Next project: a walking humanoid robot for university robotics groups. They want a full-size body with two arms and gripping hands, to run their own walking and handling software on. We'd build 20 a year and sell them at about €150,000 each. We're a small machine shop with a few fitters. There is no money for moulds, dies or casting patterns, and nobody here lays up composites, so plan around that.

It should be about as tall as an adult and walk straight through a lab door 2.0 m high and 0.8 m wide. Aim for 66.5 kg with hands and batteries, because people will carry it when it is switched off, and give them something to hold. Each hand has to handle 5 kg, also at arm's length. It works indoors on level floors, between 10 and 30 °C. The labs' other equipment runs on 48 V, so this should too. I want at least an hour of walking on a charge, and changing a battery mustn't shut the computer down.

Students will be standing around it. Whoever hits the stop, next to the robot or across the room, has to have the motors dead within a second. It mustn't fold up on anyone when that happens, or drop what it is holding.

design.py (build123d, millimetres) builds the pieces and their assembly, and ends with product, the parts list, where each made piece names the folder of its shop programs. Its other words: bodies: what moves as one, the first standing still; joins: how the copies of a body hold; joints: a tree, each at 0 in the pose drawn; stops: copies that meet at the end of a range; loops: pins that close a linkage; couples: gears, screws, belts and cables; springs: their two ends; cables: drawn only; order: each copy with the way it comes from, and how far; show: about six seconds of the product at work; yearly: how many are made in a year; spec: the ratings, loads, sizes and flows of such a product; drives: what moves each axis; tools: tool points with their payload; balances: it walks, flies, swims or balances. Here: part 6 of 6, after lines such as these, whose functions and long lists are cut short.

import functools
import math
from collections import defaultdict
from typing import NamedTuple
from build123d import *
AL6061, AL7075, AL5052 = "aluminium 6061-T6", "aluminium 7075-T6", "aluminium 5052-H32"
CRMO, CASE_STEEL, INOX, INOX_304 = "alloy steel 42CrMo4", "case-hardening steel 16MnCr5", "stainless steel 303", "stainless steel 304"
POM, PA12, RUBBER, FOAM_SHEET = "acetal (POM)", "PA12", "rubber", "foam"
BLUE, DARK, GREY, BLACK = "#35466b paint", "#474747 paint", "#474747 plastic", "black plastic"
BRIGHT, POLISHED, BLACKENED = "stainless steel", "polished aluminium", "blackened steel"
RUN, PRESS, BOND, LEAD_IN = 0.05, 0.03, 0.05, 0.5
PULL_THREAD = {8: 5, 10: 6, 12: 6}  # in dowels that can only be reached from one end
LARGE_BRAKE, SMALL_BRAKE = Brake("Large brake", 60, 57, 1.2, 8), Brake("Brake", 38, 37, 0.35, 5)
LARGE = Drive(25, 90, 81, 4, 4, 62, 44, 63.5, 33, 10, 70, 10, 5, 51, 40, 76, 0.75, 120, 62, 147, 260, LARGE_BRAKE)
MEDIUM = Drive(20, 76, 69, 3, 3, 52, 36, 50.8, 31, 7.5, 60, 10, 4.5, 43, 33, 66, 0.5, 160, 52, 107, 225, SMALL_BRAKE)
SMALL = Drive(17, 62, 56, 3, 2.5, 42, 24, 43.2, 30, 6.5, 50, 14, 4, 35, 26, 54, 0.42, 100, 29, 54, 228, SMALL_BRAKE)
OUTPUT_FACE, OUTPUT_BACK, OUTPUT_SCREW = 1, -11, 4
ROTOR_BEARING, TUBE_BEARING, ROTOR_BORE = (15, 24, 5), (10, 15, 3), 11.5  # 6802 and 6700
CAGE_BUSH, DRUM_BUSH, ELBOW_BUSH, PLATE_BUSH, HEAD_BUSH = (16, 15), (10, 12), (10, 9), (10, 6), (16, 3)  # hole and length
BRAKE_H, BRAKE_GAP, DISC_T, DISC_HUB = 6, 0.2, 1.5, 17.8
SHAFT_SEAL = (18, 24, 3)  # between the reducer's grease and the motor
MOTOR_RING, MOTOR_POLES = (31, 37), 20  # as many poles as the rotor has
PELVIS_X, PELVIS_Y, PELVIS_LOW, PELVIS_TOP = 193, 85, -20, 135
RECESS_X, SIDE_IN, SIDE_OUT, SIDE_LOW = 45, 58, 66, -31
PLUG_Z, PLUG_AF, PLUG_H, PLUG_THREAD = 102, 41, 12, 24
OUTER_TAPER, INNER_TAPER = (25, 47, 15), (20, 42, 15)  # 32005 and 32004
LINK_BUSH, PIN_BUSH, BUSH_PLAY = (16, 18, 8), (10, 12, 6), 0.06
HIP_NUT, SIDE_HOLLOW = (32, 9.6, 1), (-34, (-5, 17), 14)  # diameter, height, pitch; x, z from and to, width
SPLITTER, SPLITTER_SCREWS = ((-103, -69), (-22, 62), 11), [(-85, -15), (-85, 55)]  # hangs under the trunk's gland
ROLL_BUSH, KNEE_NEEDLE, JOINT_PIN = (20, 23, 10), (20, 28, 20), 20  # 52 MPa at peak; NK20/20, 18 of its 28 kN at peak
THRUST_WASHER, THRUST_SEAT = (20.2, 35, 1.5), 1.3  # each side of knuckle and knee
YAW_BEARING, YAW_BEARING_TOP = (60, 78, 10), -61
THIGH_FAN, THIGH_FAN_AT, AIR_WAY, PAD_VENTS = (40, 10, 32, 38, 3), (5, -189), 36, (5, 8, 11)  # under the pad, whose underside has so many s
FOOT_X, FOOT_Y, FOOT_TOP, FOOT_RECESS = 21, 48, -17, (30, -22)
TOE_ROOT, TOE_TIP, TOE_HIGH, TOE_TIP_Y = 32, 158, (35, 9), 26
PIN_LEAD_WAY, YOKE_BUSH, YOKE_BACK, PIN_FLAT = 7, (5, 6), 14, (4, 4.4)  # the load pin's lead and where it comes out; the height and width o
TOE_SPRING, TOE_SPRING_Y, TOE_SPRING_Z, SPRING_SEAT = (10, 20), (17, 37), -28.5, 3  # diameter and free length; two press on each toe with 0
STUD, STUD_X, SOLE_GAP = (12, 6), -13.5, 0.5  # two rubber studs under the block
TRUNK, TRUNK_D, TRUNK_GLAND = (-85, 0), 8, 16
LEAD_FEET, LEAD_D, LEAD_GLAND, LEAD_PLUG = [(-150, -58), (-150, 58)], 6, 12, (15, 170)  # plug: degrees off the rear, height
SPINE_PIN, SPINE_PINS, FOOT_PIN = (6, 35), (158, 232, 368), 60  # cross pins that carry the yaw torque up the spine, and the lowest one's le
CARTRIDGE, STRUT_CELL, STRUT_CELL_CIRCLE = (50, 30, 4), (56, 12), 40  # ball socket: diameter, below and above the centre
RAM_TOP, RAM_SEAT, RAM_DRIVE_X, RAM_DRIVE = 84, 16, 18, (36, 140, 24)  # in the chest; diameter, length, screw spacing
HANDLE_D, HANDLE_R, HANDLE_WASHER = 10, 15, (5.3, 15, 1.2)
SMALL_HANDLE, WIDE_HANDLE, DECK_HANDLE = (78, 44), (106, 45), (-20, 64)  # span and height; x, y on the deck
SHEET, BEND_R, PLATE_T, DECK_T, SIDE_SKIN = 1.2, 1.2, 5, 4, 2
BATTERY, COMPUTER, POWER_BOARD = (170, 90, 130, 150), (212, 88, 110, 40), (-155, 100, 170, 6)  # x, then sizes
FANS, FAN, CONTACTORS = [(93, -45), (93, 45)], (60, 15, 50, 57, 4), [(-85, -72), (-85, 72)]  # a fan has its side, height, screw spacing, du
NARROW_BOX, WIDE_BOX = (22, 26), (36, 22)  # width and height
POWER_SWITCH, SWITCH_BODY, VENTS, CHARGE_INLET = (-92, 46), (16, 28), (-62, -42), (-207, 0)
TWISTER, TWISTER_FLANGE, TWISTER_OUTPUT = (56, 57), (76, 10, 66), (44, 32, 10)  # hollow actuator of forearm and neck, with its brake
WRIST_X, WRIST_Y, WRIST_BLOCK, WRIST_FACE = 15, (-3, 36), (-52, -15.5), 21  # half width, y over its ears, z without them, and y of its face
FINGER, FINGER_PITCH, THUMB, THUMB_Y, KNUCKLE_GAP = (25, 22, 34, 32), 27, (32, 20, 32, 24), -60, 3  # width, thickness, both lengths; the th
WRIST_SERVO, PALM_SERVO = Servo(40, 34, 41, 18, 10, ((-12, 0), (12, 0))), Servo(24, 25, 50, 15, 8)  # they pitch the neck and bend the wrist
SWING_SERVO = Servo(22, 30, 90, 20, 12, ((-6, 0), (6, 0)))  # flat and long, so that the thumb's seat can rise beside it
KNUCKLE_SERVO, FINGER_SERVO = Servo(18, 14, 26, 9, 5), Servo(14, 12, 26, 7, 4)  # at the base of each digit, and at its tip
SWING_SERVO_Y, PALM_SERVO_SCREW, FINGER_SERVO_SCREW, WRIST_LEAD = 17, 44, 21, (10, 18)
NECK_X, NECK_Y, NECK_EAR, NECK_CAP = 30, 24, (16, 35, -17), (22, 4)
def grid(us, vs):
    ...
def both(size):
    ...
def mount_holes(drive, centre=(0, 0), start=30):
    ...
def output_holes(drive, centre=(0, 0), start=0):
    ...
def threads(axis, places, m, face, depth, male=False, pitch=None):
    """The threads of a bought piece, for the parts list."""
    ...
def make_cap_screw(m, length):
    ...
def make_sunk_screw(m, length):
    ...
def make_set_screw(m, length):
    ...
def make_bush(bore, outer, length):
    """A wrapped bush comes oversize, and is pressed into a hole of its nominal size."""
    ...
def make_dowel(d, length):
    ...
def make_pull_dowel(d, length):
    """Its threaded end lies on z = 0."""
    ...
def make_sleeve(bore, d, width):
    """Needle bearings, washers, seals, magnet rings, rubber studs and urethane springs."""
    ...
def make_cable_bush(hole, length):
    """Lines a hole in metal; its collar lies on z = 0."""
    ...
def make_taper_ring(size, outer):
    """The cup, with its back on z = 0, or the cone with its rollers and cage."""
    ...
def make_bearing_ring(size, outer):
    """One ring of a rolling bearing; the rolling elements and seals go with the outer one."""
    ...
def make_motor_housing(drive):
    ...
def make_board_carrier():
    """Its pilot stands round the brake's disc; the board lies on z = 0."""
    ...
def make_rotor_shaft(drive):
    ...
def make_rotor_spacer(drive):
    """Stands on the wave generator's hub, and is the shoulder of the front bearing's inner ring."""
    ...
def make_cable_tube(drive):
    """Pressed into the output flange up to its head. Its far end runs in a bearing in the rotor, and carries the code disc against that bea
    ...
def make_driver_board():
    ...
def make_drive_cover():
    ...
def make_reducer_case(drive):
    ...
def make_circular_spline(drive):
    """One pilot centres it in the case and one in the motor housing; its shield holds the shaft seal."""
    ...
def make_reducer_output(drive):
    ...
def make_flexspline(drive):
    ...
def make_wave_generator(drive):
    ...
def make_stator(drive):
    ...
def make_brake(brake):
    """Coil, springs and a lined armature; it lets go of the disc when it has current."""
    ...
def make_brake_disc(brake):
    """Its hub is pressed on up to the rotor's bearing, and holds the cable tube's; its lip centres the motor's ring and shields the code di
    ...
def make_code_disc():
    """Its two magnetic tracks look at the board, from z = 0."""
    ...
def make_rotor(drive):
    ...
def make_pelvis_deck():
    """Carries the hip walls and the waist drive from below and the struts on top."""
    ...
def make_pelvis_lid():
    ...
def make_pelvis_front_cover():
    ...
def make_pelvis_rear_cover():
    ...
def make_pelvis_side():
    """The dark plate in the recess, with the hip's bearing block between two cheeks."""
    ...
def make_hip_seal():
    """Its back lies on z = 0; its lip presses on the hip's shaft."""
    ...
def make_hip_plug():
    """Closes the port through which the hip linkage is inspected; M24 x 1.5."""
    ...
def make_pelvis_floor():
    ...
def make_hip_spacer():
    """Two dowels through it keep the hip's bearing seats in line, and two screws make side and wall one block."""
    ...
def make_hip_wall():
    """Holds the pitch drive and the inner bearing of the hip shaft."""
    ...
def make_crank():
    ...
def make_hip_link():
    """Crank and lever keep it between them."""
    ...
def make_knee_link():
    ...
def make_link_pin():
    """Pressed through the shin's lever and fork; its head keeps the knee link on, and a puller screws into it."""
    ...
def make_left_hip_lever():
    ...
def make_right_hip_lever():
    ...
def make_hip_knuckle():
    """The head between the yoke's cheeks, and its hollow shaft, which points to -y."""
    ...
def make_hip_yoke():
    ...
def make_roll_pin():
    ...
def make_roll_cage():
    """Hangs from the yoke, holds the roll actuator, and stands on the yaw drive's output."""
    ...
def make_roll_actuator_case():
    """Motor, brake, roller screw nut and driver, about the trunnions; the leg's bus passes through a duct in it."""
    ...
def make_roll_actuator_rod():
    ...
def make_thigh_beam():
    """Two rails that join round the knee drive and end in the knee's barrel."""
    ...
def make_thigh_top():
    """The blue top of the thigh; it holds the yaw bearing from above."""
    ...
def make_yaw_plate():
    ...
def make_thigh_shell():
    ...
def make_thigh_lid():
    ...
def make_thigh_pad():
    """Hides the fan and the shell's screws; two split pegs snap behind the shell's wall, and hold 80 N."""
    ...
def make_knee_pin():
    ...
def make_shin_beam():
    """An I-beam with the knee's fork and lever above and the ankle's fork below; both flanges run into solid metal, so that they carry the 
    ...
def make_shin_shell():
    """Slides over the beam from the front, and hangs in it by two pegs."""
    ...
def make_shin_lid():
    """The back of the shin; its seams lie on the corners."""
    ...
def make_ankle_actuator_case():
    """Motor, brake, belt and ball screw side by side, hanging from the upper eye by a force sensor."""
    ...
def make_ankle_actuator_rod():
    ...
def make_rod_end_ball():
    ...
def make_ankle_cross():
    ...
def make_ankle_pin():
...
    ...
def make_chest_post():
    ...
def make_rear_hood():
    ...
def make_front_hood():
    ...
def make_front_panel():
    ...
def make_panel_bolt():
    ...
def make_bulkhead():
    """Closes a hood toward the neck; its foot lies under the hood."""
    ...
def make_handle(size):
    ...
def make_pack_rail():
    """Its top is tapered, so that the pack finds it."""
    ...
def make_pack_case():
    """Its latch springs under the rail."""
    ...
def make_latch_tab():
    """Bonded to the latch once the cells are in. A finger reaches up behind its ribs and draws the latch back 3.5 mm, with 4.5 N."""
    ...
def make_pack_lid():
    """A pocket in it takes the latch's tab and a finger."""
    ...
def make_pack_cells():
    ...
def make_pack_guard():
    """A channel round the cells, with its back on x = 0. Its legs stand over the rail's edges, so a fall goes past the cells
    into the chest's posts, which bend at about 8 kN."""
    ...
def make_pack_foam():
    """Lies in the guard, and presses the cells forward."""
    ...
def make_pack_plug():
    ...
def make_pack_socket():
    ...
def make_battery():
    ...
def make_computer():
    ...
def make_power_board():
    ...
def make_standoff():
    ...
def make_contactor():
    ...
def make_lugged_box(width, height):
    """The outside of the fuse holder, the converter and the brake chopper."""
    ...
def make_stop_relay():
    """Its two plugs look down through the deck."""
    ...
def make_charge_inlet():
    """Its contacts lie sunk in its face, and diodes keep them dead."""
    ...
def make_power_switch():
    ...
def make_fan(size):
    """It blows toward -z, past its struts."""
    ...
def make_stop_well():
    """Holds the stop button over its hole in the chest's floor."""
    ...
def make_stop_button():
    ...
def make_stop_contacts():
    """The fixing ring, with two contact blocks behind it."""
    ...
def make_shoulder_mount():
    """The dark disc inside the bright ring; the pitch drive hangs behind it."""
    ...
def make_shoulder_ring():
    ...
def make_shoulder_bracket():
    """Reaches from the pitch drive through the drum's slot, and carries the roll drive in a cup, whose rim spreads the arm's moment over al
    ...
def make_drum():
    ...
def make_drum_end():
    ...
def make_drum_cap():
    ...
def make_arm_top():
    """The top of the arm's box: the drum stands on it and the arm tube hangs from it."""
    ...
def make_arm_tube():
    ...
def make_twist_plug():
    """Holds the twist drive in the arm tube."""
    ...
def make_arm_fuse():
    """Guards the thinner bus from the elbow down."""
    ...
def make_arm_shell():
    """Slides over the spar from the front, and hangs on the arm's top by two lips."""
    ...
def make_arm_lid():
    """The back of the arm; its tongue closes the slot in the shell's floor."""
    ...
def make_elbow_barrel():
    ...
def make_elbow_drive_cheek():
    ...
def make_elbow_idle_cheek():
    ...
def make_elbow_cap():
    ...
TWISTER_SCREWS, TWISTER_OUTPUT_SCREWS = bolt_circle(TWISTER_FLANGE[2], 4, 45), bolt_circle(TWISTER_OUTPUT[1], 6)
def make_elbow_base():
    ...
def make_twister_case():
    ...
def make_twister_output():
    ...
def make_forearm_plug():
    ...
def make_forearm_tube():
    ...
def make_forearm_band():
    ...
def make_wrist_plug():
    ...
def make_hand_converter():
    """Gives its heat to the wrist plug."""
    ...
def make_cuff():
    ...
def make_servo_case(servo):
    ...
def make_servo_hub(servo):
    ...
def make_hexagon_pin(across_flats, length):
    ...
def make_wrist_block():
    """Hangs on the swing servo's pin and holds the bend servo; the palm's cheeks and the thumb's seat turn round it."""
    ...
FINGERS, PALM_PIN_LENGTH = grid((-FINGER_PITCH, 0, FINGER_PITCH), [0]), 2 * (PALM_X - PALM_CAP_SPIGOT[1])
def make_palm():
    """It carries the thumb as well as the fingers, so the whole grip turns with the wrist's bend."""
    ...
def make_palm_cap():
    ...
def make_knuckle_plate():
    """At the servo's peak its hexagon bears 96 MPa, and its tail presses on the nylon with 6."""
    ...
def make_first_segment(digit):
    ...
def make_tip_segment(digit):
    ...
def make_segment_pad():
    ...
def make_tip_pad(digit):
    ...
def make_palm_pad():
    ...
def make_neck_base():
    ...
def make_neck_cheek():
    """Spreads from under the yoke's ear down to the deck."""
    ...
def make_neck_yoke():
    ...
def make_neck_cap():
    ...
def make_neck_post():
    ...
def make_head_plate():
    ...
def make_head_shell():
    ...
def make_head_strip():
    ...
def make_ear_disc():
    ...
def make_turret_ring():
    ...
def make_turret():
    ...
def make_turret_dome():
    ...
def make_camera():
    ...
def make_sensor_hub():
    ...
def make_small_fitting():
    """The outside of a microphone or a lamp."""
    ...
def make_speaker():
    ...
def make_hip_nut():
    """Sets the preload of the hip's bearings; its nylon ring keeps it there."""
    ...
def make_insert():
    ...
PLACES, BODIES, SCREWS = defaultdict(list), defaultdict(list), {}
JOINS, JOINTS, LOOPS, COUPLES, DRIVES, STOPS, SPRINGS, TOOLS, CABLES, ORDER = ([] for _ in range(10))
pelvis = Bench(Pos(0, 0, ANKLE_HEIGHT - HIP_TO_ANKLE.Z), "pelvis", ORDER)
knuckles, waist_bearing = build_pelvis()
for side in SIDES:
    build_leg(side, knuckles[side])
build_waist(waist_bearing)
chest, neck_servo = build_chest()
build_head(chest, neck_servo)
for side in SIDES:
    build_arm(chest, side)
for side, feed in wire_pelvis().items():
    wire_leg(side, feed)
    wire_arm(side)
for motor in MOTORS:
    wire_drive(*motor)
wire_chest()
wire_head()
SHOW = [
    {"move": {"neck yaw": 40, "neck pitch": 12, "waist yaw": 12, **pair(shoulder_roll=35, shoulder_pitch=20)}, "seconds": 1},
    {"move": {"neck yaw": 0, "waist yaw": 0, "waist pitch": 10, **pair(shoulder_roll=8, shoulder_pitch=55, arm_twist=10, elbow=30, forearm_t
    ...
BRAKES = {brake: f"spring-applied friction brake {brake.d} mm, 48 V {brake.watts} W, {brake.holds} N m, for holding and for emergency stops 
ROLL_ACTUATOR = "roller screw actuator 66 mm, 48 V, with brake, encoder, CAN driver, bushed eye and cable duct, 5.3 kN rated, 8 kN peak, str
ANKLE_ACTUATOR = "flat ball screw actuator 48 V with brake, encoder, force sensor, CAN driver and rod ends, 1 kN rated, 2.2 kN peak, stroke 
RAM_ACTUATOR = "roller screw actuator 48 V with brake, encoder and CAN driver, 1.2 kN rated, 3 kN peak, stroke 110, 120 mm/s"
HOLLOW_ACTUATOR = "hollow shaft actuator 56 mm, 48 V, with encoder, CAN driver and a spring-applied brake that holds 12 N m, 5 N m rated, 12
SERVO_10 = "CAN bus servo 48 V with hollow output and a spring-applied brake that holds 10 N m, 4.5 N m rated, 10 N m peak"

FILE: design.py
FLAT_SERVO_10 = "flat CAN bus servo 48 V with hollow output and a spring-applied brake that holds 10 N m, 6 N m rated, 10 N m peak"
SERVO_8 = "CAN bus servo 48 V with hollow output and a spring-applied brake that holds 8 N m, 3 N m rated, 8 N m peak"
STRONG_SERVO, MICRO_SERVO = (f"self-locking worm CAN bus servo 12 V with hollow output, {rated} N m rated, {peak} N m peak" for rated, peak in ((0.55, 1.6), (0.2, 0.6)))
BALL_JOINT, STOP = "ball joint 42 mm, socket 50 x 34 with flats of 46", "emergency stop button 22 mm, low 40 mm head, twist release, 2 NC"
DRIVE_GRAMS = {LARGE: (190, 70, 430, 230, 210, 84, 128), MEDIUM: (138, 54, 260, 142, 140, 56, 86), SMALL: (112, 49, 160, 84, 85, 30, 47)}
CENTRE = [(0, 0)]


def made(material, finish=None, **more):
    return {"material": material, "finish": finish or material, **more}


def bought(name, grams, finish="steel", **more):
    return {"bought": name, "finish": finish, "grams": grams, **more}


def dowel(d, length):
    return bought(f"hardened dowel pin {d} m6 x {length}, steel, ISO 8734", round(d * d * length * 0.00616, 1))


def pull_dowel(d, length):
    return bought(f"hardened dowel pin {d} m6 x {length} with a pulling thread M{PULL_THREAD[d]}, steel, DIN 7979 D", round(d * d * length * 0.0054, 1))


def drive_units(drive):
    """The frameless motor and the reducer of one size of drive."""
    motor = f"frameless torque motor {drive.stator_d} x {drive.stack}, bore {drive.rotor_bore}, {MOTOR_POLES} poles, {drive.motor_nm} N m, 48 V, with a 10 kohm thermistor in its winding"
    reducer = f"strain wave reducer {drive.size}, {drive.ratio} to 1, high-torque type, with sealed crossed roller output bearing and input shield"
    names = ("Stator", "Rotor", "Reducer case", "Circular spline", "Reducer output", "Flexspline", "Wave generator")
    units = {name: bought(motor if k < 2 else reducer, grams) for k, (name, grams) in enumerate(zip(names, DRIVE_GRAMS[drive]))}
    units["Stator"]["finish"] = "copper"
    units["Reducer case"]["threads"] = threads("z", mount_holes(drive), drive.mount_screw, 0, -9)
    units["Reducer output"]["threads"] = threads("z", output_holes(drive), OUTPUT_SCREW, OUTPUT_FACE, -9)
    return {f"{name} {drive.size}": unit for name, unit in units.items()}


PIECES = {
    **drive_units(LARGE), **drive_units(MEDIUM), **drive_units(SMALL), **SCREWS,
    "Motor housing 25": made(AL6061),
    "Rotor shaft 25": made(AL7075),
    "Rotor spacer 25": made(AL7075),
    "Cable tube 25": made(AL7075),
    "Motor housing 20": made(AL6061),
    "Rotor shaft 20": made(AL7075),
    "Rotor spacer 20": made(AL7075),
    "Cable tube 20": made(AL7075),
    "Motor housing 17": made(AL6061),
    "Rotor shaft 17": made(AL7075),
    "Rotor spacer 17": made(AL7075),
    "Cable tube 17": made(AL7075),
    "Rotor bearing inner ring": {"bought": "BEARING 6802"},
    "Rotor bearing outer ring": {"bought": "BEARING 6802"},
    "Outer hip bearing inner ring": bought("tapered roller bearing 32005 X, 25 x 47 x 15, greased", 74),
    "Outer hip bearing outer ring": bought("tapered roller bearing 32005 X, 25 x 47 x 15, greased", 36),
    "Inner hip bearing inner ring": bought("tapered roller bearing 32004 X, 20 x 42 x 15, greased", 64),
    "Inner hip bearing outer ring": bought("tapered roller bearing 32004 X, 20 x 42 x 15, greased", 33),
    "Yaw bearing inner ring": bought("thin section bearing 60 x 78 x 10, radial, 11.4 kN, sealed", 50),
    "Yaw bearing outer ring": bought("thin section bearing 60 x 78 x 10, radial, 11.4 kN, sealed", 55),
    "Tube bearing inner ring": bought("thin section bearing 6700, 10 x 15 x 3, greased", 0.5),
    "Tube bearing outer ring": bought("thin section bearing 6700, 10 x 15 x 3, greased", 0.9),
    "Brake": bought(BRAKES[SMALL_BRAKE], 38, BLACKENED),
    "Brake disc": bought(BRAKES[SMALL_BRAKE], 15),
    "Large brake": bought(BRAKES[LARGE_BRAKE], 112, BLACKENED),
    "Large brake disc": bought(BRAKES[LARGE_BRAKE], 32),
    "Board carrier": made(AL7075),
    "Shaft seal": bought("sealing ring G 18 x 24 x 3, NBR", 1, "black rubber", material="rubber NBR"),
    "Hip seal": bought("radial shaft seal 35 x 47 x 7, NBR, DIN 3760", 9, "black rubber", material="rubber NBR"),
    "Motor encoder ring": bought(f"bonded NdFeB sensor ring {MOTOR_RING[0]} x {MOTOR_RING[1]} x {DISC_T}, {MOTOR_POLES} poles on its face", 3, BLACK),
    "Output encoder ring": bought("nonius code disc 29 mm on a hub, bore 10, absolute, 32 and 31 pole pairs on its face, 1.28 mm poles, for iC-MU", 6, BLACK),
    "Driver board": made("FR4", "green plastic"),
    "Drive cover": made(PA12, BLACK),
    "Pelvis deck": made(AL6061),
    "Pelvis lid": made(PA12, BLUE),
    "Pelvis front cover": made(PA12, BLUE),
    "Pelvis rear cover": made(PA12, BLUE),
    "Pelvis side": made(AL6061, DARK, threads=threads("y", [(0, PLUG_Z)], PLUG_THREAD, SIDE_OUT, SIDE_IN - SIDE_OUT, pitch=1.5)),
    "Hip plug": made(AL6061, DARK, threads=threads("z", CENTRE, PLUG_THREAD, -2.5, -7.5, male=True, pitch=1.5)),
    "Pelvis floor": made(AL6061, DARK),
    "Hip wall": made(AL7075),
    "Crank": made(CRMO, BLACKENED),
    "Hip link": made(CRMO, BLACKENED),
    "Knee link": made(CRMO, BLACKENED),
    "Link pin": made(CASE_STEEL, BLACKENED),
    "Left hip lever": made(CRMO, BLACKENED),
    "Right hip lever": made(CRMO, BLACKENED),
    "Hip spacer": made(AL6061),
    "Waist housing": made(AL6061),
    "Hip knuckle": made(CRMO, DARK),
    "Hip yoke": made(AL7075, DARK),
    "Roll pin": made(CASE_STEEL, DARK),
    "Roll cage": made(AL7075),
    "Thigh beam": made(AL7075, DARK),
    "Thigh top": made(AL6061, BLUE),
    "Yaw plate": made(AL6061),
    "Thigh shell": made(PA12, BLUE),
    "Thigh lid": made(PA12, BLUE),
    "Thigh pad": made(PA12, DARK),
    "Knee pin": made(CASE_STEEL, DARK),
    "Shin beam": made(AL7075, DARK),
    "Shin shell": made(PA12, BLUE),
    "Shin lid": made(PA12, BLUE),
    "Ankle cross": made(CRMO, DARK),
    "Ankle pin": made(INOX, BRIGHT),
    "Foot yoke": made(AL7075, DARK),
    "Heel rod": made(INOX, BRIGHT),
    "Heel collar": made(AL7075, DARK),
    "Heel": made(RUBBER, GREY),
    "Foot block": made(AL6061, BLUE),
    "Left toe": made(AL6061, BLUE),
    "Right toe": made(AL6061, BLUE),
    "Toe sole": made(RUBBER, "black rubber"),
    "Toe spring": bought(f"urethane spring {TOE_SPRING[0]} x {TOE_SPRING[1]} free, 95 Shore A, 0.9 kN at 25%", 2, "black rubber", material=RUBBER),
    "Link bush": bought("wrapped composite bush 16 x 18 x 8", 3, "bronze"),
    "Roll bush": bought("wrapped composite bush 20 x 23 x 10", 7, "bronze"),
    "Gimbal bush": bought("wrapped composite flanged bush 12 x 14 x 7, flange 20", 3, "bronze"),
    "Pin bush": bought("wrapped composite bush 10 x 12 x 6", 2, "bronze"),
    "Cage cable bush": bought("nylon cable bush for a hole of 16, 15 long", 1, BLACK, material="PA6"),
    "Yoke cable bush": bought("nylon cable bush for a hole of 5, 6 long", 0.2, BLACK, material="PA6"),
    "Drum cable bush": bought("nylon cable bush for a hole of 10, 12 long", 1, BLACK, material="PA6"),
    "Elbow cable bush": bought("nylon cable bush for a hole of 10, 9 long", 1, BLACK, material="PA6"),
    "Plate cable bush": bought("nylon cable bush for a hole of 10, 6 long", 1, BLACK, material="PA6"),
    "Head cable bush": bought("nylon cable bush for a hole of 16, 3 long", 1, BLACK, material="PA6"),
    "Knee needle bearing": bought("needle roller bearing NK20/20, 20 x 28 x 20, greased", 34),
    "Dowel 3x8": dowel(3, 8),
    "Dowel 4x12": dowel(4, 12),
    "Dowel 6x36": dowel(6, 36),
    "Dowel 10x36": dowel(10, 36),
    "Dowel 10x40": dowel(10, 40),
    "Pull dowel 8x32": pull_dowel(8, 32),
    "Pull dowel 10x22": pull_dowel(10, 22),
    "Pull dowel 12x20": pull_dowel(12, 20),
    "Hip nut": bought("self-locking slotted nut M20 x 1, 32 x 9.6", 26, threads=threads("z", CENTRE, INNER_TAPER[0], 0, HIP_NUT[1], pitch=HIP_NUT[2])),
    "Thrust washer": bought("polymer thrust washer 20 x 35 x 1.5", 1, BLACK),
    "Roll actuator case": bought(ROLL_ACTUATOR, 900, BLACK),
    "Roll actuator rod": bought(ROLL_ACTUATOR, 100),
    "Ankle actuator case": bought(ANKLE_ACTUATOR, 600, BLACK),
    "Ankle actuator rod": bought(ANKLE_ACTUATOR, 90),
    "Rod end ball": bought(ANKLE_ACTUATOR, 10),
    "Sole stud": bought("rubber buffer 12 x 6, plain, 80 Shore A", 1, "black rubber", material=RUBBER),
    "Load pin": bought("load pin 10 h6 x 38 with a keeper flat and a pulling thread M4, two axes, 5 kN, with amplifier and CAN, 12 V", 24, BRIGHT),
    "Bus splitter": bought("potted splitter for 48 V 50 A, 12 V and two CAN lines, eight keyed outlets: two fused with 35 A, three with 15 A, three with 1 A", 75, BLACK, threads=threads("z", SPLITTER_SCREWS, 3, PELVIS_TOP, -8)),
    "Sensor hub": bought("camera and audio hub 12 V 4 W, three camera ports, Ethernet", 45, BLACK),
    "Inertial unit": bought("inertial measurement unit, six axes, CAN, 12 V", 12, BLACK),
    "Spine pin": bought("coiled spring pin 6 x 35, steel, ISO 8750", 6, BLACKENED),
    "Spine foot pin": bought("coiled spring pin 6 x 60, steel, ISO 8750", 10, BLACKENED),
    "Spine cup": made(AL7075, DARK),
    "Spine foot": made(AL7075, POLISHED),
    "Spine head": made(AL7075, POLISHED),
    "Spine tube": made(AL6061, BLUE),
    "Strut tube": made(AL6061, BLUE),
    "Gimbal": made(CRMO, BLACKENED),
    "Spine socket": made(AL7075, DARK),
    "Strut cup": made(AL6061, DARK),
    "Ram": made(AL6061, DARK),
    "Ram guide": made(POM, BLACK),
    "Ball socket": bought(BALL_JOINT, 150, threads=threads("z", CENTRE, 8, -CARTRIDGE[1], 9)),
    "Ball stud": bought(BALL_JOINT, 260, BRIGHT),
    "Strut load cell": bought("pancake load cell 56 x 12, 5 kN, M8 stud, with amplifier and CAN", 90, threads=threads("z", CENTRE, 8, STRUT_CELL[1] + 1, 8, male=True)),
    "Lead plug": bought("M8 panel socket with plug, 4 poles", 12, BLACK, threads=threads("z", CENTRE, 8, 0, -4, male=True, pitch=1)),
    "Trunk gland": bought("brass cable gland M16 x 1.5, low, for 8 mm", 16, BLACK, threads=threads("z", CENTRE, TRUNK_GLAND, 0, -8, male=True, pitch=1.5)),
    "Trunk guide": bought("flared cable guide M16 x 1.5, nylon, bore 9", 4, BLACK, material="PA6", threads=threads("z", CENTRE, TRUNK_GLAND, 0, -8, male=True, pitch=1.5)),
    "Lead gland": bought("nickel-plated brass cable gland M12 x 1.5, low, for 6 mm", 10, BRIGHT, threads=threads("z", CENTRE, LEAD_GLAND, 0, -8, male=True, pitch=1.5)),
    "Ram actuator case": bought(RAM_ACTUATOR, 600, BLACK, threads=threads("z", grid(both(RAM_DRIVE[2] / 2), [0]), 5, 0, -14)),
    "Ram actuator rod": bought(RAM_ACTUATOR, 160, threads=threads("z", CENTRE, 10, 0, -12, male=True)),
    "Chest floor": made(AL6061, BLUE),
    "Chest deck": made(AL6061, DARK),
    "Left side plate": made(AL6061, BLUE),
    "Right side plate": made(AL6061, BLUE),
    "Cleat": made(AL6061),
    "Deck rib": made(AL6061),
    "Chest post": made(AL6061),
    "Rear hood": made(AL5052, BLUE),
    "Front hood": made(AL5052, BLUE),
    "Front panel": made(AL5052, BLUE),
    "Bulkhead": made(AL5052, BLUE),
    "Panel bolt": bought("panel screw M5 x 12, flat head 20, stainless", 16, BRIGHT, threads=threads("z", CENTRE, 5, 0, -12, male=True)),
    "Small handle": made(INOX_304, BRIGHT),
    "Wide handle": made(INOX_304, BRIGHT),
    "Handle washer": bought("large washer M5, ISO 7093, stainless", 1.5, BRIGHT),
    "Pack rail": made(AL6061),
    "Pack case": made(PA12, DARK),
    "Pack lid": made(PA12, DARK),
    "Pack guard": made(AL5052),
    "Pack foam": made(FOAM_SHEET, "black rubber"),
    "Latch tab": made(PA12, DARK),
    "Pack cells": bought("lithium-ion pack 13S2P 21700, 48 V 10 Ah, with protection board and thermistor", 2050, "blue plastic"),
    "Pack plug": bought("blade plug, 2 poles, 60 V 60 A", 6, BLACK),
    "Pack socket": bought("blade socket, 2 poles, 60 V 60 A", 6, BLACK),
    "Battery": bought("lithium-ion battery 48 V 10 Ah, 40 A, in a case with threaded feet, with protection board and thermistor", 2500, BLACK, threads=threads("z", box_screws(BATTERY), 4, 0, 12)),
    "Computer": bought("embedded computer 12 V 40 W, six CAN ports, radio", 520, "aluminium", threads=threads("z", box_screws(COMPUTER), 4, 0, -14)),
    "Power board": made("FR4", "green plastic"),
    "Standoff": bought("hexagon standoff M3 x 6, female, with a stud of 4", 1.2, "brass", threads=threads("z", CENTRE, 3, 0, -DECK_T, male=True) + threads("z", CENTRE, 3, POWER_BOARD[3], -5)),
    "Contactor": bought("DC contactor 100 A 72 V with precharge, coil 12 V", 130, BLACK),
    "Fuse holder": bought("bolt-down fuse holder with slow fuse 60 A 58 V", 45, BLACK),
    "Converter": bought("DC-DC converter 48 V to 12 V, limited to 15 A, with remote input", 90, "aluminium"),
    "Chopper": bought("brake chopper 56 V with resistor, 25 W, 500 W for a second", 55, "aluminium"),
    "Power switch": bought("flush latching push switch 16 mm, 60 V 1 A", 14, BLACK, threads=threads("z", CENTRE, SWITCH_BODY[0], 0, -10, male=True, pitch=1)),
    "Charge inlet": bought("flush charging socket 16 mm, 2 poles, keyed, 60 V 10 A", 14, BLACK, threads=threads("z", CENTRE, SWITCH_BODY[0], 0, -10, male=True, pitch=1.5)),
    "Stop relay": bought("two-channel safety relay 12 V with radio stop receiver and handset, manual reset, one instant contact and two delayed by 0.5 s", 70, BLACK),
    "Arm fuse": bought("inline fuse holder with slow fuse 7.5 A 58 V", 4, BLACK),
    "Hand converter": bought("potted DC-DC converter 48 V to 12 V, 60 W, limited to 5 A, with a 48 V outlet fused with 2 A", 25, BLACK),
    "Fan": bought("ball bearing case fan 60 mm, 12 V 1.6 W", 41, BLACK),
    "Thigh fan": bought("ball bearing case fan 40 x 10, 12 V 2 W, 15 m3/h", 17, BLACK),
    "Stop well": made(PA12, BLACK),
    "Stop button": bought(STOP, 28, "red plastic", threads=threads("z", CENTRE, 22, 0, -20, male=True, pitch=1.5)),
    "Stop contacts": bought(STOP, 32, "grey plastic", threads=threads("z", CENTRE, 22, 0, -16, pitch=1.5)),
    "Shoulder mount": made(AL6061, DARK),
    "Shoulder ring": made(AL6061, POLISHED),
    "Shoulder bracket": made(AL7075, DARK),
    "Drum": made(AL6061, DARK),
    "Drum end": made(AL6061, DARK),
    "Drum cap": made(AL6061, DARK),
    "Arm top": made(AL6061, BLUE),
    "Arm tube": made(AL6061),
    "Twist plug": made(AL6061),
    "Arm shell": made(PA12, BLUE),
    "Arm lid": made(PA12, BLUE),
    "Elbow barrel": made(AL7075, BLUE),
    "Elbow drive cheek": made(AL6061, BLUE),
    "Elbow idle cheek": made(AL6061, BLUE),
    "Elbow cap": made(AL6061, BLUE),
    "Elbow base": made(AL6061, BLUE),
    "Forearm plug": made(AL6061),
    "Forearm tube": made(AL6061, BLUE),
    "Forearm band": made(PA12, DARK),
    "Wrist plug": made(AL6061),
    "Cuff": made(POM, GREY),
    "Hollow actuator case": bought(HOLLOW_ACTUATOR, 290, BLACK),
    "Hollow actuator output": bought(HOLLOW_ACTUATOR, 70, threads=threads("z", TWISTER_OUTPUT_SCREWS, 3, TWISTER[1], -8)),
    "Wrist servo case": bought(SERVO_10, 170, DARK, threads=threads("z", WRIST_SERVO.screws, 4, WRIST_SERVO.reach, -9)),
    "Wrist servo hub": bought(SERVO_10, 25),
    "Swing servo case": bought(FLAT_SERVO_10, 200, DARK, threads=threads("z", SWING_SERVO.screws, 4, SWING_SERVO.reach, -9)),
    "Swing servo hub": bought(FLAT_SERVO_10, 25),
    "Palm servo case": bought(SERVO_8, 100, DARK, threads=threads("y", [(0, PALM_SERVO_SCREW)], 3, -PALM_SERVO.thick / 2, 7)),
    "Palm servo hub": bought(SERVO_8, 15),
    "Finger servo case": bought(MICRO_SERVO, 11, BLACK, threads=threads("y", [(0, FINGER_SERVO_SCREW)], 2, -FINGER_SERVO.thick / 2, FINGER_SERVO.thick)),
    "Finger servo hub": bought(MICRO_SERVO, 3),
    "Knuckle servo case": bought(STRONG_SERVO, 20, BLACK, threads=threads("y", [(0, FINGER_SERVO_SCREW)], 2, -KNUCKLE_SERVO.thick / 2, KNUCKLE_SERVO.thick)),
    "Knuckle servo hub": bought(STRONG_SERVO, 6),
    "Segment pad": made(RUBBER, GREY),
    "Finger tip pad": made(RUBBER, GREY),
    "Thumb tip pad": made(RUBBER, GREY),
    "Palm pad": made(RUBBER, GREY),
    "Wrist block": made(PA12, DARK),
    "Palm": made(PA12, DARK),
    "Finger segment": made(PA12, DARK),
    "Finger tip": made(PA12, DARK),
    "Thumb segment": made(PA12, DARK),
    "Thumb tip": made(PA12, DARK),
    "Wrist pin": made(INOX),
    "Neck pin": made(INOX),
    "Palm pin": made(INOX),
    "Palm cap": made(AL6061, POLISHED),
    "Knuckle plate": made(INOX_304),
    "Finger pin": made(INOX),
    "Thumb pin": made(INOX),
    "Finger base pin": made(INOX),
    "Thumb base pin": made(INOX),
    "Neck base": made(AL6061, DARK),
    "Neck cheek": made(PA12, DARK),
    "Neck yoke": made(AL6061, DARK),
    "Neck cap": made(INOX, BRIGHT),
    "Neck post": made(POM, GREY),
    "Head plate": made(AL6061, BLUE),
    "Head shell": made(PA12, BLUE),
    "Head strip": made(PA12, DARK),
    "Ear disc": made(AL6061, DARK),
    "Turret ring": made(POM, GREY),
    "Turret": made(PA12, BLUE),
    "Turret dome": made(AL6061, POLISHED),
    "Camera": bought("bullet camera 22 mm, 1080p, 12 V", 30, BRIGHT),
    "Microphone": bought("electret microphone in an 8 mm panel sleeve", 3, BRIGHT),
    "Status lamp": bought("signal lamp 8 mm, LED, 12 V", 4, BRIGHT),
    "Speaker": bought("speaker 23 mm, 8 ohm 2 W", 7, BLACK),
    "Insert": {"bought": "INSERT M4x8"},
}

if __name__ == "__main__":
    assembly = Compound(children=[
        *[place * make_motor_housing(LARGE) for place in PLACES["Motor housing 25"]],  # Motor housing 25
        *[place * make_rotor_shaft(LARGE) for place in PLACES["Rotor shaft 25"]],  # Rotor shaft 25
        *[place * make_rotor_spacer(LARGE) for place in PLACES["Rotor spacer 25"]],  # Rotor spacer 25
        *[place * make_cable_tube(LARGE) for place in PLACES["Cable tube 25"]],  # Cable tube 25
        *[place * make_stator(LARGE) for place in PLACES["Stator 25"]],  # Stator 25
        *[place * make_rotor(LARGE) for place in PLACES["Rotor 25"]],  # Rotor 25
        *[place * make_reducer_case(LARGE) for place in PLACES["Reducer case 25"]],  # Reducer case 25
        *[place * make_circular_spline(LARGE) for place in PLACES["Circular spline 25"]],  # Circular spline 25
        *[place * make_reducer_output(LARGE) for place in PLACES["Reducer output 25"]],  # Reducer output 25
        *[place * make_flexspline(LARGE) for place in PLACES["Flexspline 25"]],  # Flexspline 25
        *[place * make_wave_generator(LARGE) for place in PLACES["Wave generator 25"]],  # Wave generator 25
        *[place * make_motor_housing(MEDIUM) for place in PLACES["Motor housing 20"]],  # Motor housing 20
        *[place * make_rotor_shaft(MEDIUM) for place in PLACES["Rotor shaft 20"]],  # Rotor shaft 20
        *[place * make_rotor_spacer(MEDIUM) for place in PLACES["Rotor spacer 20"]],  # Rotor spacer 20
        *[place * make_cable_tube(MEDIUM) for place in PLACES["Cable tube 20"]],  # Cable tube 20
        *[place * make_stator(MEDIUM) for place in PLACES["Stator 20"]],  # Stator 20
        *[place * make_rotor(MEDIUM) for place in PLACES["Rotor 20"]],  # Rotor 20
        *[place * make_reducer_case(MEDIUM) for place in PLACES["Reducer case 20"]],  # Reducer case 20
        *[place * make_circular_spline(MEDIUM) for place in PLACES["Circular spline 20"]],  # Circular spline 20
        *[place * make_reducer_output(MEDIUM) for place in PLACES["Reducer output 20"]],  # Reducer output 20
        *[place * make_flexspline(MEDIUM) for place in PLACES["Flexspline 20"]],  # Flexspline 20
        *[place * make_wave_generator(MEDIUM) for place in PLACES["Wave generator 20"]],  # Wave generator 20
        *[place * make_motor_housing(SMALL) for place in PLACES["Motor housing 17"]],  # Motor housing 17
        *[place * make_rotor_shaft(SMALL) for place in PLACES["Rotor shaft 17"]],  # Rotor shaft 17
        *[place * make_rotor_spacer(SMALL) for place in PLACES["Rotor spacer 17"]],  # Rotor spacer 17
        *[place * make_cable_tube(SMALL) for place in PLACES["Cable tube 17"]],  # Cable tube 17
        *[place * make_stator(SMALL) for place in PLACES["Stator 17"]],  # Stator 17
        *[place * make_rotor(SMALL) for place in PLACES["Rotor 17"]],  # Rotor 17
        *[place * make_reducer_case(SMALL) for place in PLACES["Reducer case 17"]],  # Reducer case 17
        *[place * make_circular_spline(SMALL) for place in PLACES["Circular spline 17"]],  # Circular spline 17
        *[place * make_reducer_output(SMALL) for place in PLACES["Reducer output 17"]],  # Reducer output 17
        *[place * make_flexspline(SMALL) for place in PLACES["Flexspline 17"]],  # Flexspline 17
        *[place * make_wave_generator(SMALL) for place in PLACES["Wave generator 17"]],  # Wave generator 17
        *[place * make_bearing_ring(ROTOR_BEARING, outer=False) for place in PLACES["Rotor bearing inner ring"]],  # Rotor bearing inner ring
        *[place * make_bearing_ring(ROTOR_BEARING, outer=True) for place in PLACES["Rotor bearing outer ring"]],  # Rotor bearing outer ring
        *[place * make_bearing_ring(TUBE_BEARING, outer=False) for place in PLACES["Tube bearing inner ring"]],  # Tube bearing inner ring
        *[place * make_bearing_ring(TUBE_BEARING, outer=True) for place in PLACES["Tube bearing outer ring"]],  # Tube bearing outer ring
        *[place * make_taper_ring(OUTER_TAPER, outer=False) for place in PLACES["Outer hip bearing inner ring"]],  # Outer hip bearing inner ring
        *[place * make_taper_ring(OUTER_TAPER, outer=True) for place in PLACES["Outer hip bearing outer ring"]],  # Outer hip bearing outer ring
        *[place * make_taper_ring(INNER_TAPER, outer=False) for place in PLACES["Inner hip bearing inner ring"]],  # Inner hip bearing inner ring
        *[place * make_taper_ring(INNER_TAPER, outer=True) for place in PLACES["Inner hip bearing outer ring"]],  # Inner hip bearing outer ring
        *[place * make_bearing_ring(YAW_BEARING, outer=False) for place in PLACES["Yaw bearing inner ring"]],  # Yaw bearing inner ring
        *[place * make_bearing_ring(YAW_BEARING, outer=True) for place in PLACES["Yaw bearing outer ring"]],  # Yaw bearing outer ring
        *[place * make_brake(SMALL_BRAKE) for place in PLACES["Brake"]],  # Brake
        *[place * make_brake_disc(SMALL_BRAKE) for place in PLACES["Brake disc"]],  # Brake disc
        *[place * make_brake(LARGE_BRAKE) for place in PLACES["Large brake"]],  # Large brake
        *[place * make_brake_disc(LARGE_BRAKE) for place in PLACES["Large brake disc"]],  # Large brake disc
        *[place * make_board_carrier() for place in PLACES["Board carrier"]],  # Board carrier
        *[place * make_sleeve(SHAFT_SEAL[0], SHAFT_SEAL[1] + PRESS, SHAFT_SEAL[2]) for place in PLACES["Shaft seal"]],  # Shaft seal
        *[place * make_hip_seal() for place in PLACES["Hip seal"]],  # Hip seal
        *[place * make_sleeve(*MOTOR_RING, DISC_T) for place in PLACES["Motor encoder ring"]],  # Motor encoder ring
        *[place * make_code_disc() for place in PLACES["Output encoder ring"]],  # Output encoder ring
        *[place * make_driver_board() for place in PLACES["Driver board"]],  # Driver board
        *[place * make_drive_cover() for place in PLACES["Drive cover"]],  # Drive cover
        *[place * make_pelvis_deck() for place in PLACES["Pelvis deck"]],  # Pelvis deck
        *[place * make_pelvis_lid() for place in PLACES["Pelvis lid"]],  # Pelvis lid
        *[place * make_pelvis_front_cover() for place in PLACES["Pelvis front cover"]],  # Pelvis front cover
        *[place * make_pelvis_rear_cover() for place in PLACES["Pelvis rear cover"]],  # Pelvis rear cover
        *[place * make_pelvis_side() for place in PLACES["Pelvis side"]],  # Pelvis side
        *[place * make_hip_plug() for place in PLACES["Hip plug"]],  # Hip plug
        *[place * make_pelvis_floor() for place in PLACES["Pelvis floor"]],  # Pelvis floor
        *[place * make_hip_wall() for place in PLACES["Hip wall"]],  # Hip wall
        *[place * make_crank() for place in PLACES["Crank"]],  # Crank
        *[place * make_hip_link() for place in PLACES["Hip link"]],  # Hip link
        *[place * make_knee_link() for place in PLACES["Knee link"]],  # Knee link
        *[place * make_link_pin() for place in PLACES["Link pin"]],  # Link pin
        *[place * make_left_hip_lever() for place in PLACES["Left hip lever"]],  # Left hip lever
        *[place * make_right_hip_lever() for place in PLACES["Right hip lever"]],  # Right hip lever
        *[place * make_hip_spacer() for place in PLACES["Hip spacer"]],  # Hip spacer
        *[place * make_waist_housing() for place in PLACES["Waist housing"]],  # Waist housing
        *[place * make_hip_knuckle() for place in PLACES["Hip knuckle"]],  # Hip knuckle
        *[place * make_hip_yoke() for place in PLACES["Hip yoke"]],  # Hip yoke
        *[place * make_roll_pin() for place in PLACES["Roll pin"]],  # Roll pin
        *[place * make_roll_cage() for place in PLACES["Roll cage"]],  # Roll cage
        *[place * make_thigh_beam() for place in PLACES["Thigh beam"]],  # Thigh beam
        *[place * make_thigh_top() for place in PLACES["Thigh top"]],  # Thigh top
        *[place * make_yaw_plate() for place in PLACES["Yaw plate"]],  # Yaw plate
        *[place * make_thigh_shell() for place in PLACES["Thigh shell"]],  # Thigh shell
        *[place * make_thigh_lid() for place in PLACES["Thigh lid"]],  # Thigh lid
        *[place * make_thigh_pad() for place in PLACES["Thigh pad"]],  # Thigh pad
        *[place * make_knee_pin() for place in PLACES["Knee pin"]],  # Knee pin
        *[place * make_shin_beam() for place in PLACES["Shin beam"]],  # Shin beam
        *[place * make_shin_shell() for place in PLACES["Shin shell"]],  # Shin shell
        *[place * make_shin_lid() for place in PLACES["Shin lid"]],  # Shin lid
        *[place * make_ankle_cross() for place in PLACES["Ankle cross"]],  # Ankle cross
        *[place * make_ankle_pin() for place in PLACES["Ankle pin"]],  # Ankle pin

        *[place * make_foot_yoke() for place in PLACES["Foot yoke"]],  # Foot yoke
        *[place * make_heel_rod() for place in PLACES["Heel rod"]],  # Heel rod
        *[place * make_heel_collar() for place in PLACES["Heel collar"]],  # Heel collar
        *[place * make_heel() for place in PLACES["Heel"]],  # Heel
        *[place * make_foot_block() for place in PLACES["Foot block"]],  # Foot block
        *[place * make_left_toe() for place in PLACES["Left toe"]],  # Left toe
        *[place * make_right_toe() for place in PLACES["Right toe"]],  # Right toe
        *[place * make_toe_sole() for place in PLACES["Toe sole"]],  # Toe sole
        *[place * make_sleeve(0, TOE_SPRING[0], TOE_ROOT - FOOT_X + 2 * SPRING_SEAT) for place in PLACES["Toe spring"]],  # Toe spring
        *[place * make_bush(*LINK_BUSH) for place in PLACES["Link bush"]],  # Link bush
        *[place * make_bush(*ROLL_BUSH) for place in PLACES["Roll bush"]],  # Roll bush
        *[place * make_flanged_bush() for place in PLACES["Gimbal bush"]],  # Gimbal bush
        *[place * make_bush(*PIN_BUSH) for place in PLACES["Pin bush"]],  # Pin bush
        *[place * make_cable_bush(*CAGE_BUSH) for place in PLACES["Cage cable bush"]],  # Cage cable bush
        *[place * make_cable_bush(*YOKE_BUSH) for place in PLACES["Yoke cable bush"]],  # Yoke cable bush
        *[place * make_cable_bush(*DRUM_BUSH) for place in PLACES["Drum cable bush"]],  # Drum cable bush
        *[place * make_cable_bush(*ELBOW_BUSH) for place in PLACES["Elbow cable bush"]],  # Elbow cable bush
        *[place * make_cable_bush(*PLATE_BUSH) for place in PLACES["Plate cable bush"]],  # Plate cable bush
        *[place * make_cable_bush(*HEAD_BUSH) for place in PLACES["Head cable bush"]],  # Head cable bush
        *[place * make_sleeve(*KNEE_NEEDLE) for place in PLACES["Knee needle bearing"]],  # Knee needle bearing
        *[place * make_dowel(3, 8) for place in PLACES["Dowel 3x8"]],  # Dowel 3x8
        *[place * make_dowel(4, 12) for place in PLACES["Dowel 4x12"]],  # Dowel 4x12
        *[place * make_dowel(6, 36) for place in PLACES["Dowel 6x36"]],  # Dowel 6x36
        *[place * make_dowel(10, 36) for place in PLACES["Dowel 10x36"]],  # Dowel 10x36
        *[place * make_dowel(10, 40) for place in PLACES["Dowel 10x40"]],  # Dowel 10x40
        *[place * make_pull_dowel(8, 32) for place in PLACES["Pull dowel 8x32"]],  # Pull dowel 8x32
        *[place * make_pull_dowel(10, 22) for place in PLACES["Pull dowel 10x22"]],  # Pull dowel 10x22
        *[place * make_pull_dowel(12, 20) for place in PLACES["Pull dowel 12x20"]],  # Pull dowel 12x20
        *[place * make_hip_nut() for place in PLACES["Hip nut"]],  # Hip nut
        *[place * make_sleeve(*THRUST_WASHER) for place in PLACES["Thrust washer"]],  # Thrust washer
        *[place * make_roll_actuator_case() for place in PLACES["Roll actuator case"]],  # Roll actuator case
        *[place * make_roll_actuator_rod() for place in PLACES["Roll actuator rod"]],  # Roll actuator rod
        *[place * make_ankle_actuator_case() for place in PLACES["Ankle actuator case"]],  # Ankle actuator case
        *[place * make_ankle_actuator_rod() for place in PLACES["Ankle actuator rod"]],  # Ankle actuator rod
        *[place * make_rod_end_ball() for place in PLACES["Rod end ball"]],  # Rod end ball
        *[place * make_sleeve(0, *STUD) for place in PLACES["Sole stud"]],  # Sole stud
        *[place * make_load_pin() for place in PLACES["Load pin"]],  # Load pin
        *[place * make_bus_splitter() for place in PLACES["Bus splitter"]],  # Bus splitter
        *[place * make_sensor_hub() for place in PLACES["Sensor hub"]],  # Sensor hub
        *[place * make_inertial_unit() for place in PLACES["Inertial unit"]],  # Inertial unit
        *[place * make_dowel(SPINE_PIN[0] + PRESS, SPINE_PIN[1]) for place in PLACES["Spine pin"]],  # Spine pin
        *[place * make_dowel(SPINE_PIN[0] + PRESS, FOOT_PIN) for place in PLACES["Spine foot pin"]],  # Spine foot pin
        *[place * make_spine_cup() for place in PLACES["Spine cup"]],  # Spine cup
        *[place * make_spine_foot() for place in PLACES["Spine foot"]],  # Spine foot
        *[place * make_spine_head() for place in PLACES["Spine head"]],  # Spine head
        *[place * make_spine_tube() for place in PLACES["Spine tube"]],  # Spine tube
        *[place * make_strut_tube() for place in PLACES["Strut tube"]],  # Strut tube
        *[place * make_gimbal() for place in PLACES["Gimbal"]],  # Gimbal
        *[place * make_spine_socket() for place in PLACES["Spine socket"]],  # Spine socket
        *[place * make_strut_cup() for place in PLACES["Strut cup"]],  # Strut cup
        *[place * make_ram() for place in PLACES["Ram"]],  # Ram
        *[place * make_ram_guide() for place in PLACES["Ram guide"]],  # Ram guide
        *[place * make_ball_socket() for place in PLACES["Ball socket"]],  # Ball socket
        *[place * make_ball_stud() for place in PLACES["Ball stud"]],  # Ball stud
        *[place * make_strut_load_cell() for place in PLACES["Strut load cell"]],  # Strut load cell
        *[place * make_lead_plug() for place in PLACES["Lead plug"]],  # Lead plug
        *[place * make_gland(TRUNK_GLAND, TRUNK_D) for place in PLACES["Trunk gland"]],  # Trunk gland
        *[place * make_gland(TRUNK_GLAND, TRUNK_D + 1) for place in PLACES["Trunk guide"]],  # Trunk guide
        *[place * make_gland(LEAD_GLAND, LEAD_D) for place in PLACES["Lead gland"]],  # Lead gland
        *[place * make_ram_actuator_case() for place in PLACES["Ram actuator case"]],  # Ram actuator case
        *[place * make_ram_actuator_rod() for place in PLACES["Ram actuator rod"]],  # Ram actuator rod
        *[place * make_chest_floor() for place in PLACES["Chest floor"]],  # Chest floor
        *[place * make_chest_deck() for place in PLACES["Chest deck"]],  # Chest deck
        *[place * make_left_side_plate() for place in PLACES["Left side plate"]],  # Left side plate
        *[place * make_right_side_plate() for place in PLACES["Right side plate"]],  # Right side plate
        *[place * make_cleat() for place in PLACES["Cleat"]],  # Cleat
        *[place * make_deck_rib() for place in PLACES["Deck rib"]],  # Deck rib
        *[place * make_chest_post() for place in PLACES["Chest post"]],  # Chest post
        *[place * make_rear_hood() for place in PLACES["Rear hood"]],  # Rear hood
        *[place * make_front_hood() for place in PLACES["Front hood"]],  # Front hood
        *[place * make_front_panel() for place in PLACES["Front panel"]],  # Front panel
        *[place * make_bulkhead() for place in PLACES["Bulkhead"]],  # Bulkhead
        *[place * make_panel_bolt() for place in PLACES["Panel bolt"]],  # Panel bolt
        *[place * make_handle(SMALL_HANDLE) for place in PLACES["Small handle"]],  # Small handle
        *[place * make_handle(WIDE_HANDLE) for place in PLACES["Wide handle"]],  # Wide handle
        *[place * make_sleeve(*HANDLE_WASHER) for place in PLACES["Handle washer"]],  # Handle washer
        *[place * make_pack_rail() for place in PLACES["Pack rail"]],  # Pack rail
        *[place * make_pack_case() for place in PLACES["Pack case"]],  # Pack case
        *[place * make_pack_lid() for place in PLACES["Pack lid"]],  # Pack lid
        *[place * make_latch_tab() for place in PLACES["Latch tab"]],  # Latch tab
        *[place * make_pack_cells() for place in PLACES["Pack cells"]],  # Pack cells
        *[place * make_pack_guard() for place in PLACES["Pack guard"]],  # Pack guard
        *[place * make_pack_foam() for place in PLACES["Pack foam"]],  # Pack foam
        *[place * make_pack_plug() for place in PLACES["Pack plug"]],  # Pack plug
        *[place * make_pack_socket() for place in PLACES["Pack socket"]],  # Pack socket
        *[place * make_battery() for place in PLACES["Battery"]],  # Battery
        *[place * make_computer() for place in PLACES["Computer"]],  # Computer
        *[place * make_power_board() for place in PLACES["Power board"]],  # Power board
        *[place * make_standoff() for place in PLACES["Standoff"]],  # Standoff
        *[place * make_contactor() for place in PLACES["Contactor"]],  # Contactor
        *[place * make_lugged_box(*NARROW_BOX) for place in PLACES["Fuse holder"]],  # Fuse holder
        *[place * make_lugged_box(*WIDE_BOX) for place in PLACES["Converter"]],  # Converter
        *[place * make_lugged_box(*NARROW_BOX) for place in PLACES["Chopper"]],  # Chopper
        *[place * make_power_switch() for place in PLACES["Power switch"]],  # Power switch
        *[place * make_stop_relay() for place in PLACES["Stop relay"]],  # Stop relay
        *[place * make_charge_inlet() for place in PLACES["Charge inlet"]],  # Charge inlet
        *[place * make_fan(FAN) for place in PLACES["Fan"]],  # Fan
        *[place * make_fan(THIGH_FAN) for place in PLACES["Thigh fan"]],  # Thigh fan
        *[place * make_stop_button() for place in PLACES["Stop button"]],  # Stop button
        *[place * make_stop_contacts() for place in PLACES["Stop contacts"]],  # Stop contacts
        *[place * make_stop_well() for place in PLACES["Stop well"]],  # Stop well
        *[place * make_shoulder_mount() for place in PLACES["Shoulder mount"]],  # Shoulder mount
        *[place * make_shoulder_ring() for place in PLACES["Shoulder ring"]],  # Shoulder ring
        *[place * make_shoulder_bracket() for place in PLACES["Shoulder bracket"]],  # Shoulder bracket
        *[place * make_drum() for place in PLACES["Drum"]],  # Drum
        *[place * make_drum_end() for place in PLACES["Drum end"]],  # Drum end
        *[place * make_drum_cap() for place in PLACES["Drum cap"]],  # Drum cap
        *[place * make_arm_top() for place in PLACES["Arm top"]],  # Arm top
        *[place * make_arm_tube() for place in PLACES["Arm tube"]],  # Arm tube
        *[place * make_twist_plug() for place in PLACES["Twist plug"]],  # Twist plug
        *[place * make_arm_shell() for place in PLACES["Arm shell"]],  # Arm shell
        *[place * make_arm_lid() for place in PLACES["Arm lid"]],  # Arm lid
        *[place * make_elbow_barrel() for place in PLACES["Elbow barrel"]],  # Elbow barrel
        *[place * make_elbow_drive_cheek() for place in PLACES["Elbow drive cheek"]],  # Elbow drive cheek
        *[place * make_elbow_idle_cheek() for place in PLACES["Elbow idle cheek"]],  # Elbow idle cheek
        *[place * make_elbow_cap() for place in PLACES["Elbow cap"]],  # Elbow cap
        *[place * make_elbow_base() for place in PLACES["Elbow base"]],  # Elbow base
        *[place * make_forearm_plug() for place in PLACES["Forearm plug"]],  # Forearm plug
        *[place * make_forearm_tube() for place in PLACES["Forearm tube"]],  # Forearm tube
        *[place * make_forearm_band() for place in PLACES["Forearm band"]],  # Forearm band
        *[place * make_wrist_plug() for place in PLACES["Wrist plug"]],  # Wrist plug
        *[place * make_hand_converter() for place in PLACES["Hand converter"]],  # Hand converter
        *[place * make_arm_fuse() for place in PLACES["Arm fuse"]],  # Arm fuse
        *[place * make_cuff() for place in PLACES["Cuff"]],  # Cuff
        *[place * make_twister_case() for place in PLACES["Hollow actuator case"]],  # Hollow actuator case
        *[place * make_twister_output() for place in PLACES["Hollow actuator output"]],  # Hollow actuator output
        *[place * make_servo_case(WRIST_SERVO) for place in PLACES["Wrist servo case"]],  # Wrist servo case
        *[place * make_servo_hub(WRIST_SERVO) for place in PLACES["Wrist servo hub"]],  # Wrist servo hub
        *[place * make_servo_case(SWING_SERVO) for place in PLACES["Swing servo case"]],  # Swing servo case
        *[place * make_servo_hub(SWING_SERVO) for place in PLACES["Swing servo hub"]],  # Swing servo hub
        *[place * make_servo_case(PALM_SERVO) for place in PLACES["Palm servo case"]],  # Palm servo case
        *[place * make_servo_hub(PALM_SERVO) for place in PLACES["Palm servo hub"]],  # Palm servo hub
        *[place * make_servo_case(FINGER_SERVO) for place in PLACES["Finger servo case"]],  # Finger servo case
        *[place * make_servo_hub(FINGER_SERVO) for place in PLACES["Finger servo hub"]],  # Finger servo hub
        *[place * make_servo_case(KNUCKLE_SERVO) for place in PLACES["Knuckle servo case"]],  # Knuckle servo case
        *[place * make_servo_hub(KNUCKLE_SERVO) for place in PLACES["Knuckle servo hub"]],  # Knuckle servo hub
        *[place * make_segment_pad() for place in PLACES["Segment pad"]],  # Segment pad
        *[place * make_tip_pad(FINGER) for place in PLACES["Finger tip pad"]],  # Finger tip pad
        *[place * make_tip_pad(THUMB) for place in PLACES["Thumb tip pad"]],  # Thumb tip pad
        *[place * make_palm_pad() for place in PLACES["Palm pad"]],  # Palm pad
        *[place * make_wrist_block() for place in PLACES["Wrist block"]],  # Wrist block
        *[place * make_palm() for place in PLACES["Palm"]],  # Palm
        *[place * make_first_segment(FINGER) for place in PLACES["Finger segment"]],  # Finger segment
        *[place * make_tip_segment(FINGER) for place in PLACES["Finger tip"]],  # Finger tip
        *[place * make_first_segment(THUMB) for place in PLACES["Thumb segment"]],  # Thumb segment
        *[place * make_tip_segment(THUMB) for place in PLACES["Thumb tip"]],  # Thumb tip
        *[place * make_hexagon_pin(SWING_SERVO.hexagon, WRIST_Y[1] - WRIST_Y[0]) for place in PLACES["Wrist pin"]],  # Wrist pin
        *[place * make_hexagon_pin(WRIST_SERVO.hexagon, 2 * NECK_EAR[1] - 6) for place in PLACES["Neck pin"]],  # Neck pin
        *[place * make_hexagon_pin(PALM_SERVO.hexagon, PALM_PIN_LENGTH) for place in PLACES["Palm pin"]],  # Palm pin
        *[place * make_palm_cap() for place in PLACES["Palm cap"]],  # Palm cap
        *[place * make_knuckle_plate() for place in PLACES["Knuckle plate"]],  # Knuckle plate
        *[place * make_hexagon_pin(FINGER_SERVO.hexagon, FINGER[0] - 1) for place in PLACES["Finger pin"]],  # Finger pin
        *[place * make_hexagon_pin(FINGER_SERVO.hexagon, THUMB[0] - 1) for place in PLACES["Thumb pin"]],  # Thumb pin
        *[place * make_hexagon_pin(KNUCKLE_SERVO.hexagon, FINGER[0] - 1) for place in PLACES["Finger base pin"]],  # Finger base pin
        *[place * make_hexagon_pin(KNUCKLE_SERVO.hexagon, THUMB[0] - 1) for place in PLACES["Thumb base pin"]],  # Thumb base pin
        *[place * make_neck_base() for place in PLACES["Neck base"]],  # Neck base
        *[place * make_neck_cheek() for place in PLACES["Neck cheek"]],  # Neck cheek
        *[place * make_neck_yoke() for place in PLACES["Neck yoke"]],  # Neck yoke
        *[place * make_neck_cap() for place in PLACES["Neck cap"]],  # Neck cap
        *[place * make_neck_post() for place in PLACES["Neck post"]],  # Neck post
        *[place * make_head_plate() for place in PLACES["Head plate"]],  # Head plate
        *[place * make_head_shell() for place in PLACES["Head shell"]],  # Head shell
        *[place * make_head_strip() for place in PLACES["Head strip"]],  # Head strip
        *[place * make_ear_disc() for place in PLACES["Ear disc"]],  # Ear disc
        *[place * make_turret_ring() for place in PLACES["Turret ring"]],  # Turret ring
        *[place * make_turret() for place in PLACES["Turret"]],  # Turret
        *[place * make_turret_dome() for place in PLACES["Turret dome"]],  # Turret dome
        *[place * make_camera() for place in PLACES["Camera"]],  # Camera
        *[place * make_small_fitting() for place in PLACES["Microphone"]],  # Microphone
        *[place * make_small_fitting() for place in PLACES["Status lamp"]],  # Status lamp
        *[place * make_speaker() for place in PLACES["Speaker"]],  # Speaker
        *[place * make_insert() for place in PLACES["Insert"]],  # Insert
        *[place * make_cap_screw(2.5, 6) for place in PLACES["Cap screw M2.5x6"]],  # Cap screw M2.5x6
        *[place * make_cap_screw(2.5, 8) for place in PLACES["Cap screw M2.5x8"]],  # Cap screw M2.5x8
        *[place * make_cap_screw(2.5, 30) for place in PLACES["Cap screw M2.5x30"]],  # Cap screw M2.5x30
        *[place * make_cap_screw(3, 6) for place in PLACES["Cap screw M3x6"]],  # Cap screw M3x6
        *[place * make_cap_screw(3, 8) for place in PLACES["Cap screw M3x8"]],  # Cap screw M3x8
        *[place * make_cap_screw(3, 12) for place in PLACES["Cap screw M3x12"]],  # Cap screw M3x12
        *[place * make_cap_screw(3, 20) for place in PLACES["Cap screw M3x20"]],  # Cap screw M3x20
        *[place * make_cap_screw(3, 30) for place in PLACES["Cap screw M3x30"]],  # Cap screw M3x30
        *[place * make_cap_screw(4, 6) for place in PLACES["Cap screw M4x6"]],  # Cap screw M4x6
        *[place * make_cap_screw(4, 10) for place in PLACES["Cap screw M4x10"]],  # Cap screw M4x10
        *[place * make_cap_screw(4, 12) for place in PLACES["Cap screw M4x12"]],  # Cap screw M4x12
        *[place * make_cap_screw(4, 16) for place in PLACES["Cap screw M4x16"]],  # Cap screw M4x16
        *[place * make_cap_screw(4, 20) for place in PLACES["Cap screw M4x20"]],  # Cap screw M4x20
        *[place * make_cap_screw(4, 30) for place in PLACES["Cap screw M4x30"]],  # Cap screw M4x30
        *[place * make_cap_screw(4, 35) for place in PLACES["Cap screw M4x35"]],  # Cap screw M4x35
        *[place * make_cap_screw(5, 10) for place in PLACES["Cap screw M5x10"]],  # Cap screw M5x10
        *[place * make_cap_screw(5, 16) for place in PLACES["Cap screw M5x16"]],  # Cap screw M5x16
        *[place * make_cap_screw(5, 35) for place in PLACES["Cap screw M5x35"]],  # Cap screw M5x35
        *[place * make_cap_screw(5, 45) for place in PLACES["Cap screw M5x45"]],  # Cap screw M5x45
        *[place * make_cap_screw(6, 20) for place in PLACES["Cap screw M6x20"]],  # Cap screw M6x20
        *[place * make_cap_screw(6, 40) for place in PLACES["Cap screw M6x40"]],  # Cap screw M6x40
        *[place * make_sunk_screw(2, 10) for place in PLACES["Countersunk screw M2x10"]],  # Countersunk screw M2x10
        *[place * make_sunk_screw(3, 6) for place in PLACES["Countersunk screw M3x6"]],  # Countersunk screw M3x6
        *[place * make_sunk_screw(3, 10) for place in PLACES["Countersunk screw M3x10"]],  # Countersunk screw M3x10
        *[place * make_sunk_screw(3, 16) for place in PLACES["Countersunk screw M3x16"]],  # Countersunk screw M3x16
        *[place * make_sunk_screw(4, 8) for place in PLACES["Countersunk screw M4x8"]],  # Countersunk screw M4x8
        *[place * make_sunk_screw(4, 12) for place in PLACES["Countersunk screw M4x12"]],  # Countersunk screw M4x12
        *[place * make_sunk_screw(4, 16) for place in PLACES["Countersunk screw M4x16"]],  # Countersunk screw M4x16
        *[place * make_sunk_screw(4, 20) for place in PLACES["Countersunk screw M4x20"]],  # Countersunk screw M4x20
        *[place * make_sunk_screw(4, 25) for place in PLACES["Countersunk screw M4x25"]],  # Countersunk screw M4x25
        *[place * make_sunk_screw(5, 16) for place in PLACES["Countersunk screw M5x16"]],  # Countersunk screw M5x16
        *[place * make_sunk_screw(5, 20) for place in PLACES["Countersunk screw M5x20"]],  # Countersunk screw M5x20
        *[place * make_sunk_screw(6, 20) for place in PLACES["Countersunk screw M6x20"]],  # Countersunk screw M6x20
        *[place * make_set_screw(4, 8) for place in PLACES["Set screw M4x8"]],  # Set screw M4x8
    ])

product = {
    "name": "Blue boxy humanoid robot",
    "yearly": 20,
    "pieces": {name: entry if "bought" in entry else {"folder": name.lower().replace(" ", "_"), **entry} for name, entry in PIECES.items()},
    "bodies": dict(BODIES),
    "joins": JOINS,
    "joints": JOINTS,
    "stops": STOPS,
    "loops": LOOPS,
    "couples": COUPLES,
    "springs": SPRINGS,
    "drives": DRIVES,
    "tools": TOOLS,
    "balances": True,
    "cables": CABLES,
    "order": ORDER,
    "show": SHOW,
    "spec": {"grams": 66500, "volts": 48},
}
